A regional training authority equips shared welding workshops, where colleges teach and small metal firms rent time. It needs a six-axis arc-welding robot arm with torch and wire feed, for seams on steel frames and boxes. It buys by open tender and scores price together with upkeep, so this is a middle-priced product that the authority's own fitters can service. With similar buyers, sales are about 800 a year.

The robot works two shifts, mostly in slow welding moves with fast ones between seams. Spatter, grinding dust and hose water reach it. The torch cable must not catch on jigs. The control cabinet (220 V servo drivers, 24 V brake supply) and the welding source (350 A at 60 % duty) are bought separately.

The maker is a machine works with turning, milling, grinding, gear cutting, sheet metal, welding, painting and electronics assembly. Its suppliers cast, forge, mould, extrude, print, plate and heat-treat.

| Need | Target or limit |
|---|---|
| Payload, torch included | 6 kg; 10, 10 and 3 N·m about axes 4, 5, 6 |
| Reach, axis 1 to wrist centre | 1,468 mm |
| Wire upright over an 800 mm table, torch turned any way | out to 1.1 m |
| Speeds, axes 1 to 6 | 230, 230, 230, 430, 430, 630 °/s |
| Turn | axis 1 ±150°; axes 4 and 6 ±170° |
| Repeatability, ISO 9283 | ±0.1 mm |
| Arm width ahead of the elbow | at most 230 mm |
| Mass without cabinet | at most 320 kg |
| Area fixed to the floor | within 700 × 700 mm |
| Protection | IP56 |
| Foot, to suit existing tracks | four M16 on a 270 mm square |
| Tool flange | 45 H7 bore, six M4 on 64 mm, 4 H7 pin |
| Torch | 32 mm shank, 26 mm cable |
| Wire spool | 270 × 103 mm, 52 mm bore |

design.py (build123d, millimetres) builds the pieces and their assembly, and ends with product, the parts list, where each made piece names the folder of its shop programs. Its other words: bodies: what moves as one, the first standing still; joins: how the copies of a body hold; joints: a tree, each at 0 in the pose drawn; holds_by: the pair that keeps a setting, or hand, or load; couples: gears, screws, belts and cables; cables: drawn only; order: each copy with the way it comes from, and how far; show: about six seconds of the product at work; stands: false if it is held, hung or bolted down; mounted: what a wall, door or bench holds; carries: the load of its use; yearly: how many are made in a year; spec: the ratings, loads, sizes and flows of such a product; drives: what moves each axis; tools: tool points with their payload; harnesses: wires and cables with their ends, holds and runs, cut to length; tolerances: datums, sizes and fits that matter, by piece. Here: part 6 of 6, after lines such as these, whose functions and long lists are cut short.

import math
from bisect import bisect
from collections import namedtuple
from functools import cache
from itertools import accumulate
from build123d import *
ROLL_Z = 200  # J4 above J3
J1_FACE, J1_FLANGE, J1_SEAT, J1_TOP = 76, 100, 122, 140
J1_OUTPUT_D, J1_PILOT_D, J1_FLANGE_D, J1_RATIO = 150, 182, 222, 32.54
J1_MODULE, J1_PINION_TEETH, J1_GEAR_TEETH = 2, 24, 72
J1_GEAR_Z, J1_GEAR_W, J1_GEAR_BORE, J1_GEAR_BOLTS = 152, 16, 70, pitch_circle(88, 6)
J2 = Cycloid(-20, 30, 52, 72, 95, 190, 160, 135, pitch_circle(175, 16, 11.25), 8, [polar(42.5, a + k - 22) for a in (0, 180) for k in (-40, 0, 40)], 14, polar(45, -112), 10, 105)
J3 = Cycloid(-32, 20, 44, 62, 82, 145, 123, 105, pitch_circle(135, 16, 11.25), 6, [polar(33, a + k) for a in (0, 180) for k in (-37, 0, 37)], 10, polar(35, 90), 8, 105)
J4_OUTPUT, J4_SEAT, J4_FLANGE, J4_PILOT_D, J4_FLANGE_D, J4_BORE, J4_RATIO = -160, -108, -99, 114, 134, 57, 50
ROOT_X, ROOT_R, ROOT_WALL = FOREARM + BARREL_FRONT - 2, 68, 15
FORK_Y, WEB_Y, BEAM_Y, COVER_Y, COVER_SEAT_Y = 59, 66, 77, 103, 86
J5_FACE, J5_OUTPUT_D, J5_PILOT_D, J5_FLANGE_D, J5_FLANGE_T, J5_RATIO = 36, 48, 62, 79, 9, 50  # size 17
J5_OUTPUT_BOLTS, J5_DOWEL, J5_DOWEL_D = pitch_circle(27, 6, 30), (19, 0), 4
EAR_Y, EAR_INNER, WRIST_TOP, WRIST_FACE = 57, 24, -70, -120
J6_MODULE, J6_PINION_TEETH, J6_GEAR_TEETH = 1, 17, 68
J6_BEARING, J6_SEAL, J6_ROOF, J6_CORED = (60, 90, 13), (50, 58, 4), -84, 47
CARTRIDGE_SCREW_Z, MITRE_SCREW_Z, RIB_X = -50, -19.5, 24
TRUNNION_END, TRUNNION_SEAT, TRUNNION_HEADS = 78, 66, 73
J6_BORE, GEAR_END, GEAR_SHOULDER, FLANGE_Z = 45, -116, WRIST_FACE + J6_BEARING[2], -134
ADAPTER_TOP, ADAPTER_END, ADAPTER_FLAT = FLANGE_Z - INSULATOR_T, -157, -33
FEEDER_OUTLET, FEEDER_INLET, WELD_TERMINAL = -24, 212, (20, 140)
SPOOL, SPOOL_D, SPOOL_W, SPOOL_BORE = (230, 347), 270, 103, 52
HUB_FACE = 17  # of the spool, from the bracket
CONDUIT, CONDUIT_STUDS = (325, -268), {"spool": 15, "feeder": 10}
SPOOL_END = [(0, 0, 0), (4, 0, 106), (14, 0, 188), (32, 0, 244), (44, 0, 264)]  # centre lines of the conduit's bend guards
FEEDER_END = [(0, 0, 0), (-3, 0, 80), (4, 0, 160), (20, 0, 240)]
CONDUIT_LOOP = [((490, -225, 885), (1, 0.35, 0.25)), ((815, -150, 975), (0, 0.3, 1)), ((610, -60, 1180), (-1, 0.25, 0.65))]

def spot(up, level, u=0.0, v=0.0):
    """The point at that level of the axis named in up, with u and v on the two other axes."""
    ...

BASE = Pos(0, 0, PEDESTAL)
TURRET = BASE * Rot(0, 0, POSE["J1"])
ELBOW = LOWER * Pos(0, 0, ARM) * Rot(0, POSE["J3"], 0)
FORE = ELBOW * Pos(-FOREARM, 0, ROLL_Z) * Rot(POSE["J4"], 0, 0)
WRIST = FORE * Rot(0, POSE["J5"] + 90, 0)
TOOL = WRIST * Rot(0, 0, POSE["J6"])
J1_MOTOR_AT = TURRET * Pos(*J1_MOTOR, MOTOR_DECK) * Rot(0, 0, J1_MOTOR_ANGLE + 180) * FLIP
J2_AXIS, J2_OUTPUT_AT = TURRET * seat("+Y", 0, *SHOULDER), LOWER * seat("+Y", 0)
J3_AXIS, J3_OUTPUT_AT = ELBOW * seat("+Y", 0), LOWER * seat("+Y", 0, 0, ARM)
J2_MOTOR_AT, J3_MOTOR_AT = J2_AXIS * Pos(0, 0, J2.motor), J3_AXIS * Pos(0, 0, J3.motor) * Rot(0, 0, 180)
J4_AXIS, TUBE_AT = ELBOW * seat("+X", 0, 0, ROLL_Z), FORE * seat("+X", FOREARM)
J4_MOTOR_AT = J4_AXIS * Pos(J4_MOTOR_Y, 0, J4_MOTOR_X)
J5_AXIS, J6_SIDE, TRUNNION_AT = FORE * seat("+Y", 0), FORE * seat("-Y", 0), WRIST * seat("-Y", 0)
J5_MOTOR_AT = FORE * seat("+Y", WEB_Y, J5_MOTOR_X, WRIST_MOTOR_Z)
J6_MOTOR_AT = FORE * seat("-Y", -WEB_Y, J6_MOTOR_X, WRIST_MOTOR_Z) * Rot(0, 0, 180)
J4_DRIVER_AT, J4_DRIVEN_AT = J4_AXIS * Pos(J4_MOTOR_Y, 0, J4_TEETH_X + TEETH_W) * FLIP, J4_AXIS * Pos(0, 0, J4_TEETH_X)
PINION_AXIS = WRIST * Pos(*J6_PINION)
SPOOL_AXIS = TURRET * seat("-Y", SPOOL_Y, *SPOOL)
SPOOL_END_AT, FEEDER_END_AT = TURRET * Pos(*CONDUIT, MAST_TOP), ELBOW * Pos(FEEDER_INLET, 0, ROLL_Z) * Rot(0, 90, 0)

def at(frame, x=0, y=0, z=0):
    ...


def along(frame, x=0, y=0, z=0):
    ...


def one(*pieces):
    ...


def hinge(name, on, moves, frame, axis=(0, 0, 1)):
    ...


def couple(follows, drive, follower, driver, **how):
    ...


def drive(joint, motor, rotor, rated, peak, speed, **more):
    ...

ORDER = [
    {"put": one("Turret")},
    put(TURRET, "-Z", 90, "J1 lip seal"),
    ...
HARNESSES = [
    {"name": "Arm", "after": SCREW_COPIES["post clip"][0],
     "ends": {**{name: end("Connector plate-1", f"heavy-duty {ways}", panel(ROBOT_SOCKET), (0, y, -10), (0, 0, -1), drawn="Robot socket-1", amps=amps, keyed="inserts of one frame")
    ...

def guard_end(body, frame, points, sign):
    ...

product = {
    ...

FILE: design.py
    "joints": [
        hinge("J1", "base", "turret", BASE * Pos(0, 0, J1_FLANGE)),
        hinge("J2", "turret", "lower arm", J2_AXIS * Pos(0, 0, J2.flange)),
        hinge("J3", "lower arm", "elbow", J3_AXIS * Pos(0, 0, J3.flange)),
        hinge("J4", "elbow", "forearm", J4_AXIS * Pos(0, 0, J4_OUTPUT)),
        hinge("J5", "forearm", "wrist", J5_AXIS),
        hinge("J6", "wrist", "flange", WRIST * Pos(0, 0, WRIST_FACE)),
        hinge("J1 input", "turret", "J1 input", TURRET * Pos(0, 0, J1_GEAR_Z)),
        hinge("J1 rotor", "turret", "J1 rotor", J1_MOTOR_AT, (0, 0, -1)),
        hinge("J2 rotor", "turret", "J2 rotor", J2_MOTOR_AT),
        hinge("J3 rotor", "elbow", "J3 rotor", J3_MOTOR_AT),
        hinge("J4 input", "elbow", "J4 input", J4_DRIVEN_AT),
        hinge("J4 rotor", "elbow", "J4 rotor", J4_MOTOR_AT),
        hinge("J5 input", "forearm", "J5 input", J5_AXIS * Pos(0, 0, WEB_Y)),
        hinge("J5 rotor", "forearm", "J5 rotor", J5_MOTOR_AT),
        hinge("J6 pinion", "wrist", "J6 pinion", PINION_AXIS * Pos(0, 0, CARTRIDGE_SCREW_Z)),
        hinge("J6 input", "wrist", "J6 input", TRUNNION_AT * Pos(0, 0, TRUNNION_SEAT)),
        hinge("J6 rotor", "forearm", "J6 rotor", J6_MOTOR_AT),
        {**hinge("spool", "turret", "spool", SPOOL_AXIS * Pos(0, 0, HUB_FACE)), "holds_by": one("Spool spindle", "Spool hub")},
    ],

    "couples": [
        couple("J1 input", "J1", "J1 reducer input", "J1 reducer output", ratio=-J1_RATIO, unit=True),
        couple("J1 rotor", "J1 input", "J1 pinion", "J1 centre gear", ratio=-J1_GEAR_TEETH / J1_PINION_TEETH),
        couple("J2 rotor", "J2", "J2 input gear", "J2 reducer output", ratio=J2.ratio, unit=True),
        couple("J3 rotor", "J3", "J3 input gear", "J3 reducer output", ratio=-J3.ratio, unit=True),
        couple("J4 input", "J4", "J4 wave generator", "J4 reducer output", ratio=-J4_RATIO, unit=True),
        couple("J4 rotor", "J4 input", "J4 motor pulley", "J4 reducer pulley", belt="J4 belt-1"),
        couple("J5 input", "J5", "J5 wave generator", "J5 reducer output", ratio=-J5_RATIO, unit=True),
        couple("J5 rotor", "J5 input", "Wrist motor pulley", "Wrist input pulley", belt="J5 belt-1"),
        couple("J6 pinion", "J6", "J6 pinion shaft", "J6 output gear", ratio=-J6_GEAR_TEETH / J6_PINION_TEETH),
        couple("J6 input", "J6 pinion", "Mitre gear", "Mitre gear-2", ratio=1),
        couple("J6 rotor", "J6 input", "Wrist motor pulley-2", "J6 input pulley", belt="J6 belt-1"),
    ],
    "drives": [  # motor torque x ratio x efficiency, or the gearing's own limit where that is lower
        drive("J1", "Servo motor 1 kW", "Rotor 1 kW", 248, 745, 230),
        drive("J2", "J2 motor", "J2 rotor", 535, 1029, 230),  # 6.37 x 105 x 0.8; the reducer bears 572 at a mean 5 rpm, as in welding, and 412 at 15 rpm
        drive("J3", "Servo motor 1 kW-2", "Rotor 1 kW-2", 231, 412, 230),  # the reducer at a mean 5 rpm (167 at 15 rpm); the motor gives 267
        drive("J4", "J4 motor", "J4 rotor", 24, 89, 430),  # (1.27 x 56 / 42, less 1.05 of seal and grease drag) x 50 x 0.75
        drive("J5", "J5 motor", "J5 rotor", 16, 34, 430),
        drive("J6", "J6 motor", "J6 rotor", 6, 12, 630, **{"with": "J5"}),
    ],
    "tools": [{"on": "Tool flange-1", "at": at(TOOL, z=FLANGE_Z), "payload_kg": 6}],
    "harnesses": HARNESSES,
    # The welding wire, its conduit, and the bought torch cable. That carries current, gas, wire and the shock sensor's pair
    # from the power block to the torch, and swivels there; its cores, and the gas ways in feeder, valve and torch, aren't drawn
    "cables": [
        {"d": 1.2, "finish": "copper", "through": [["turret", at(TURRET, SPOOL[0] + 93, CONDUIT[1], SPOOL[1]), [0, 0, 1]], ["turret", at(SPOOL_END_AT, z=-CONDUIT_STUDS["spool"]), [0, 0, 1]]]},
        {"d": 14, "finish": "black rubber", "through": [
            guard_end("turret", SPOOL_END_AT, SPOOL_END, 1),
            *[["turret", at(TURRET, *p), along(TURRET, *heading)] for p, heading in CONDUIT_LOOP],
            guard_end("elbow", FEEDER_END_AT, FEEDER_END, -1)]},
        {"d": 26, "finish": "black rubber", "through": [
            ["elbow", at(ELBOW, FEEDER_OUTLET, 0, ROLL_Z), along(ELBOW, x=-1)], ["forearm", at(FORE, ROOT_X - ROOT_WALL), along(FORE, x=-1)],
            ["forearm", at(FORE, 110, 0, 18), along(FORE, x=-1)], ["wrist", at(WRIST, z=J6_ROOF), along(WRIST, z=-1)], ["flange", at(TOOL, z=ADAPTER_END), along(TOOL, z=-1)]]},
    ],
    "order": ORDER,
    "tolerances": {  # no end mill reaches the J5 dowel's hole, so it stays round, and is reamed true to the pilot in the same set-up
        "Wrist housing": {"datums": [[-J5_DOWEL[0], J5_FACE, 0], [J5_OUTPUT_D / 2, J5_FACE + 1, 0]], "features": [{"at": list(spot("Y", J5_FACE - 3, *J5_DOWEL)), "position": 0.02}]},
    },
    "show": [
        {"move": {"J1": 45, "J2": -38, "J3": 12, "J4": -34, "J5": 25, "J6": -100}, "seconds": 1.5},
        {"move": {"J1": 18, "J2": -30, "J3": 2, "J4": -20, "J5": 28, "J6": -40, "spool": 150}, "seconds": 1.5, "steady": True},
        {"move": {"J1": -10, "J2": -38, "J3": 12, "J4": -60, "J5": 25, "J6": 100, "spool": 300}, "seconds": 1.5, "steady": True},
        {"move": {"J1": 0, "J2": 0, "J3": 0, "J4": 0, "J5": 0, "J6": 0}, "seconds": 1.5},
    ],
    "stands": False,
    "mounted": one("Floor plate"),  # on four M20 floor anchors, in a fenced cell whose door is in the stop circuit
    "carries": [{"on": one("Tool flange"), "newtons": 60}, {"on": one("Feeder bracket"), "newtons": 150}, {"on": one("Spool hub"), "newtons": 200}],
    "spec": {"grams": 279000, "ip": 56, "volts": 220},
}
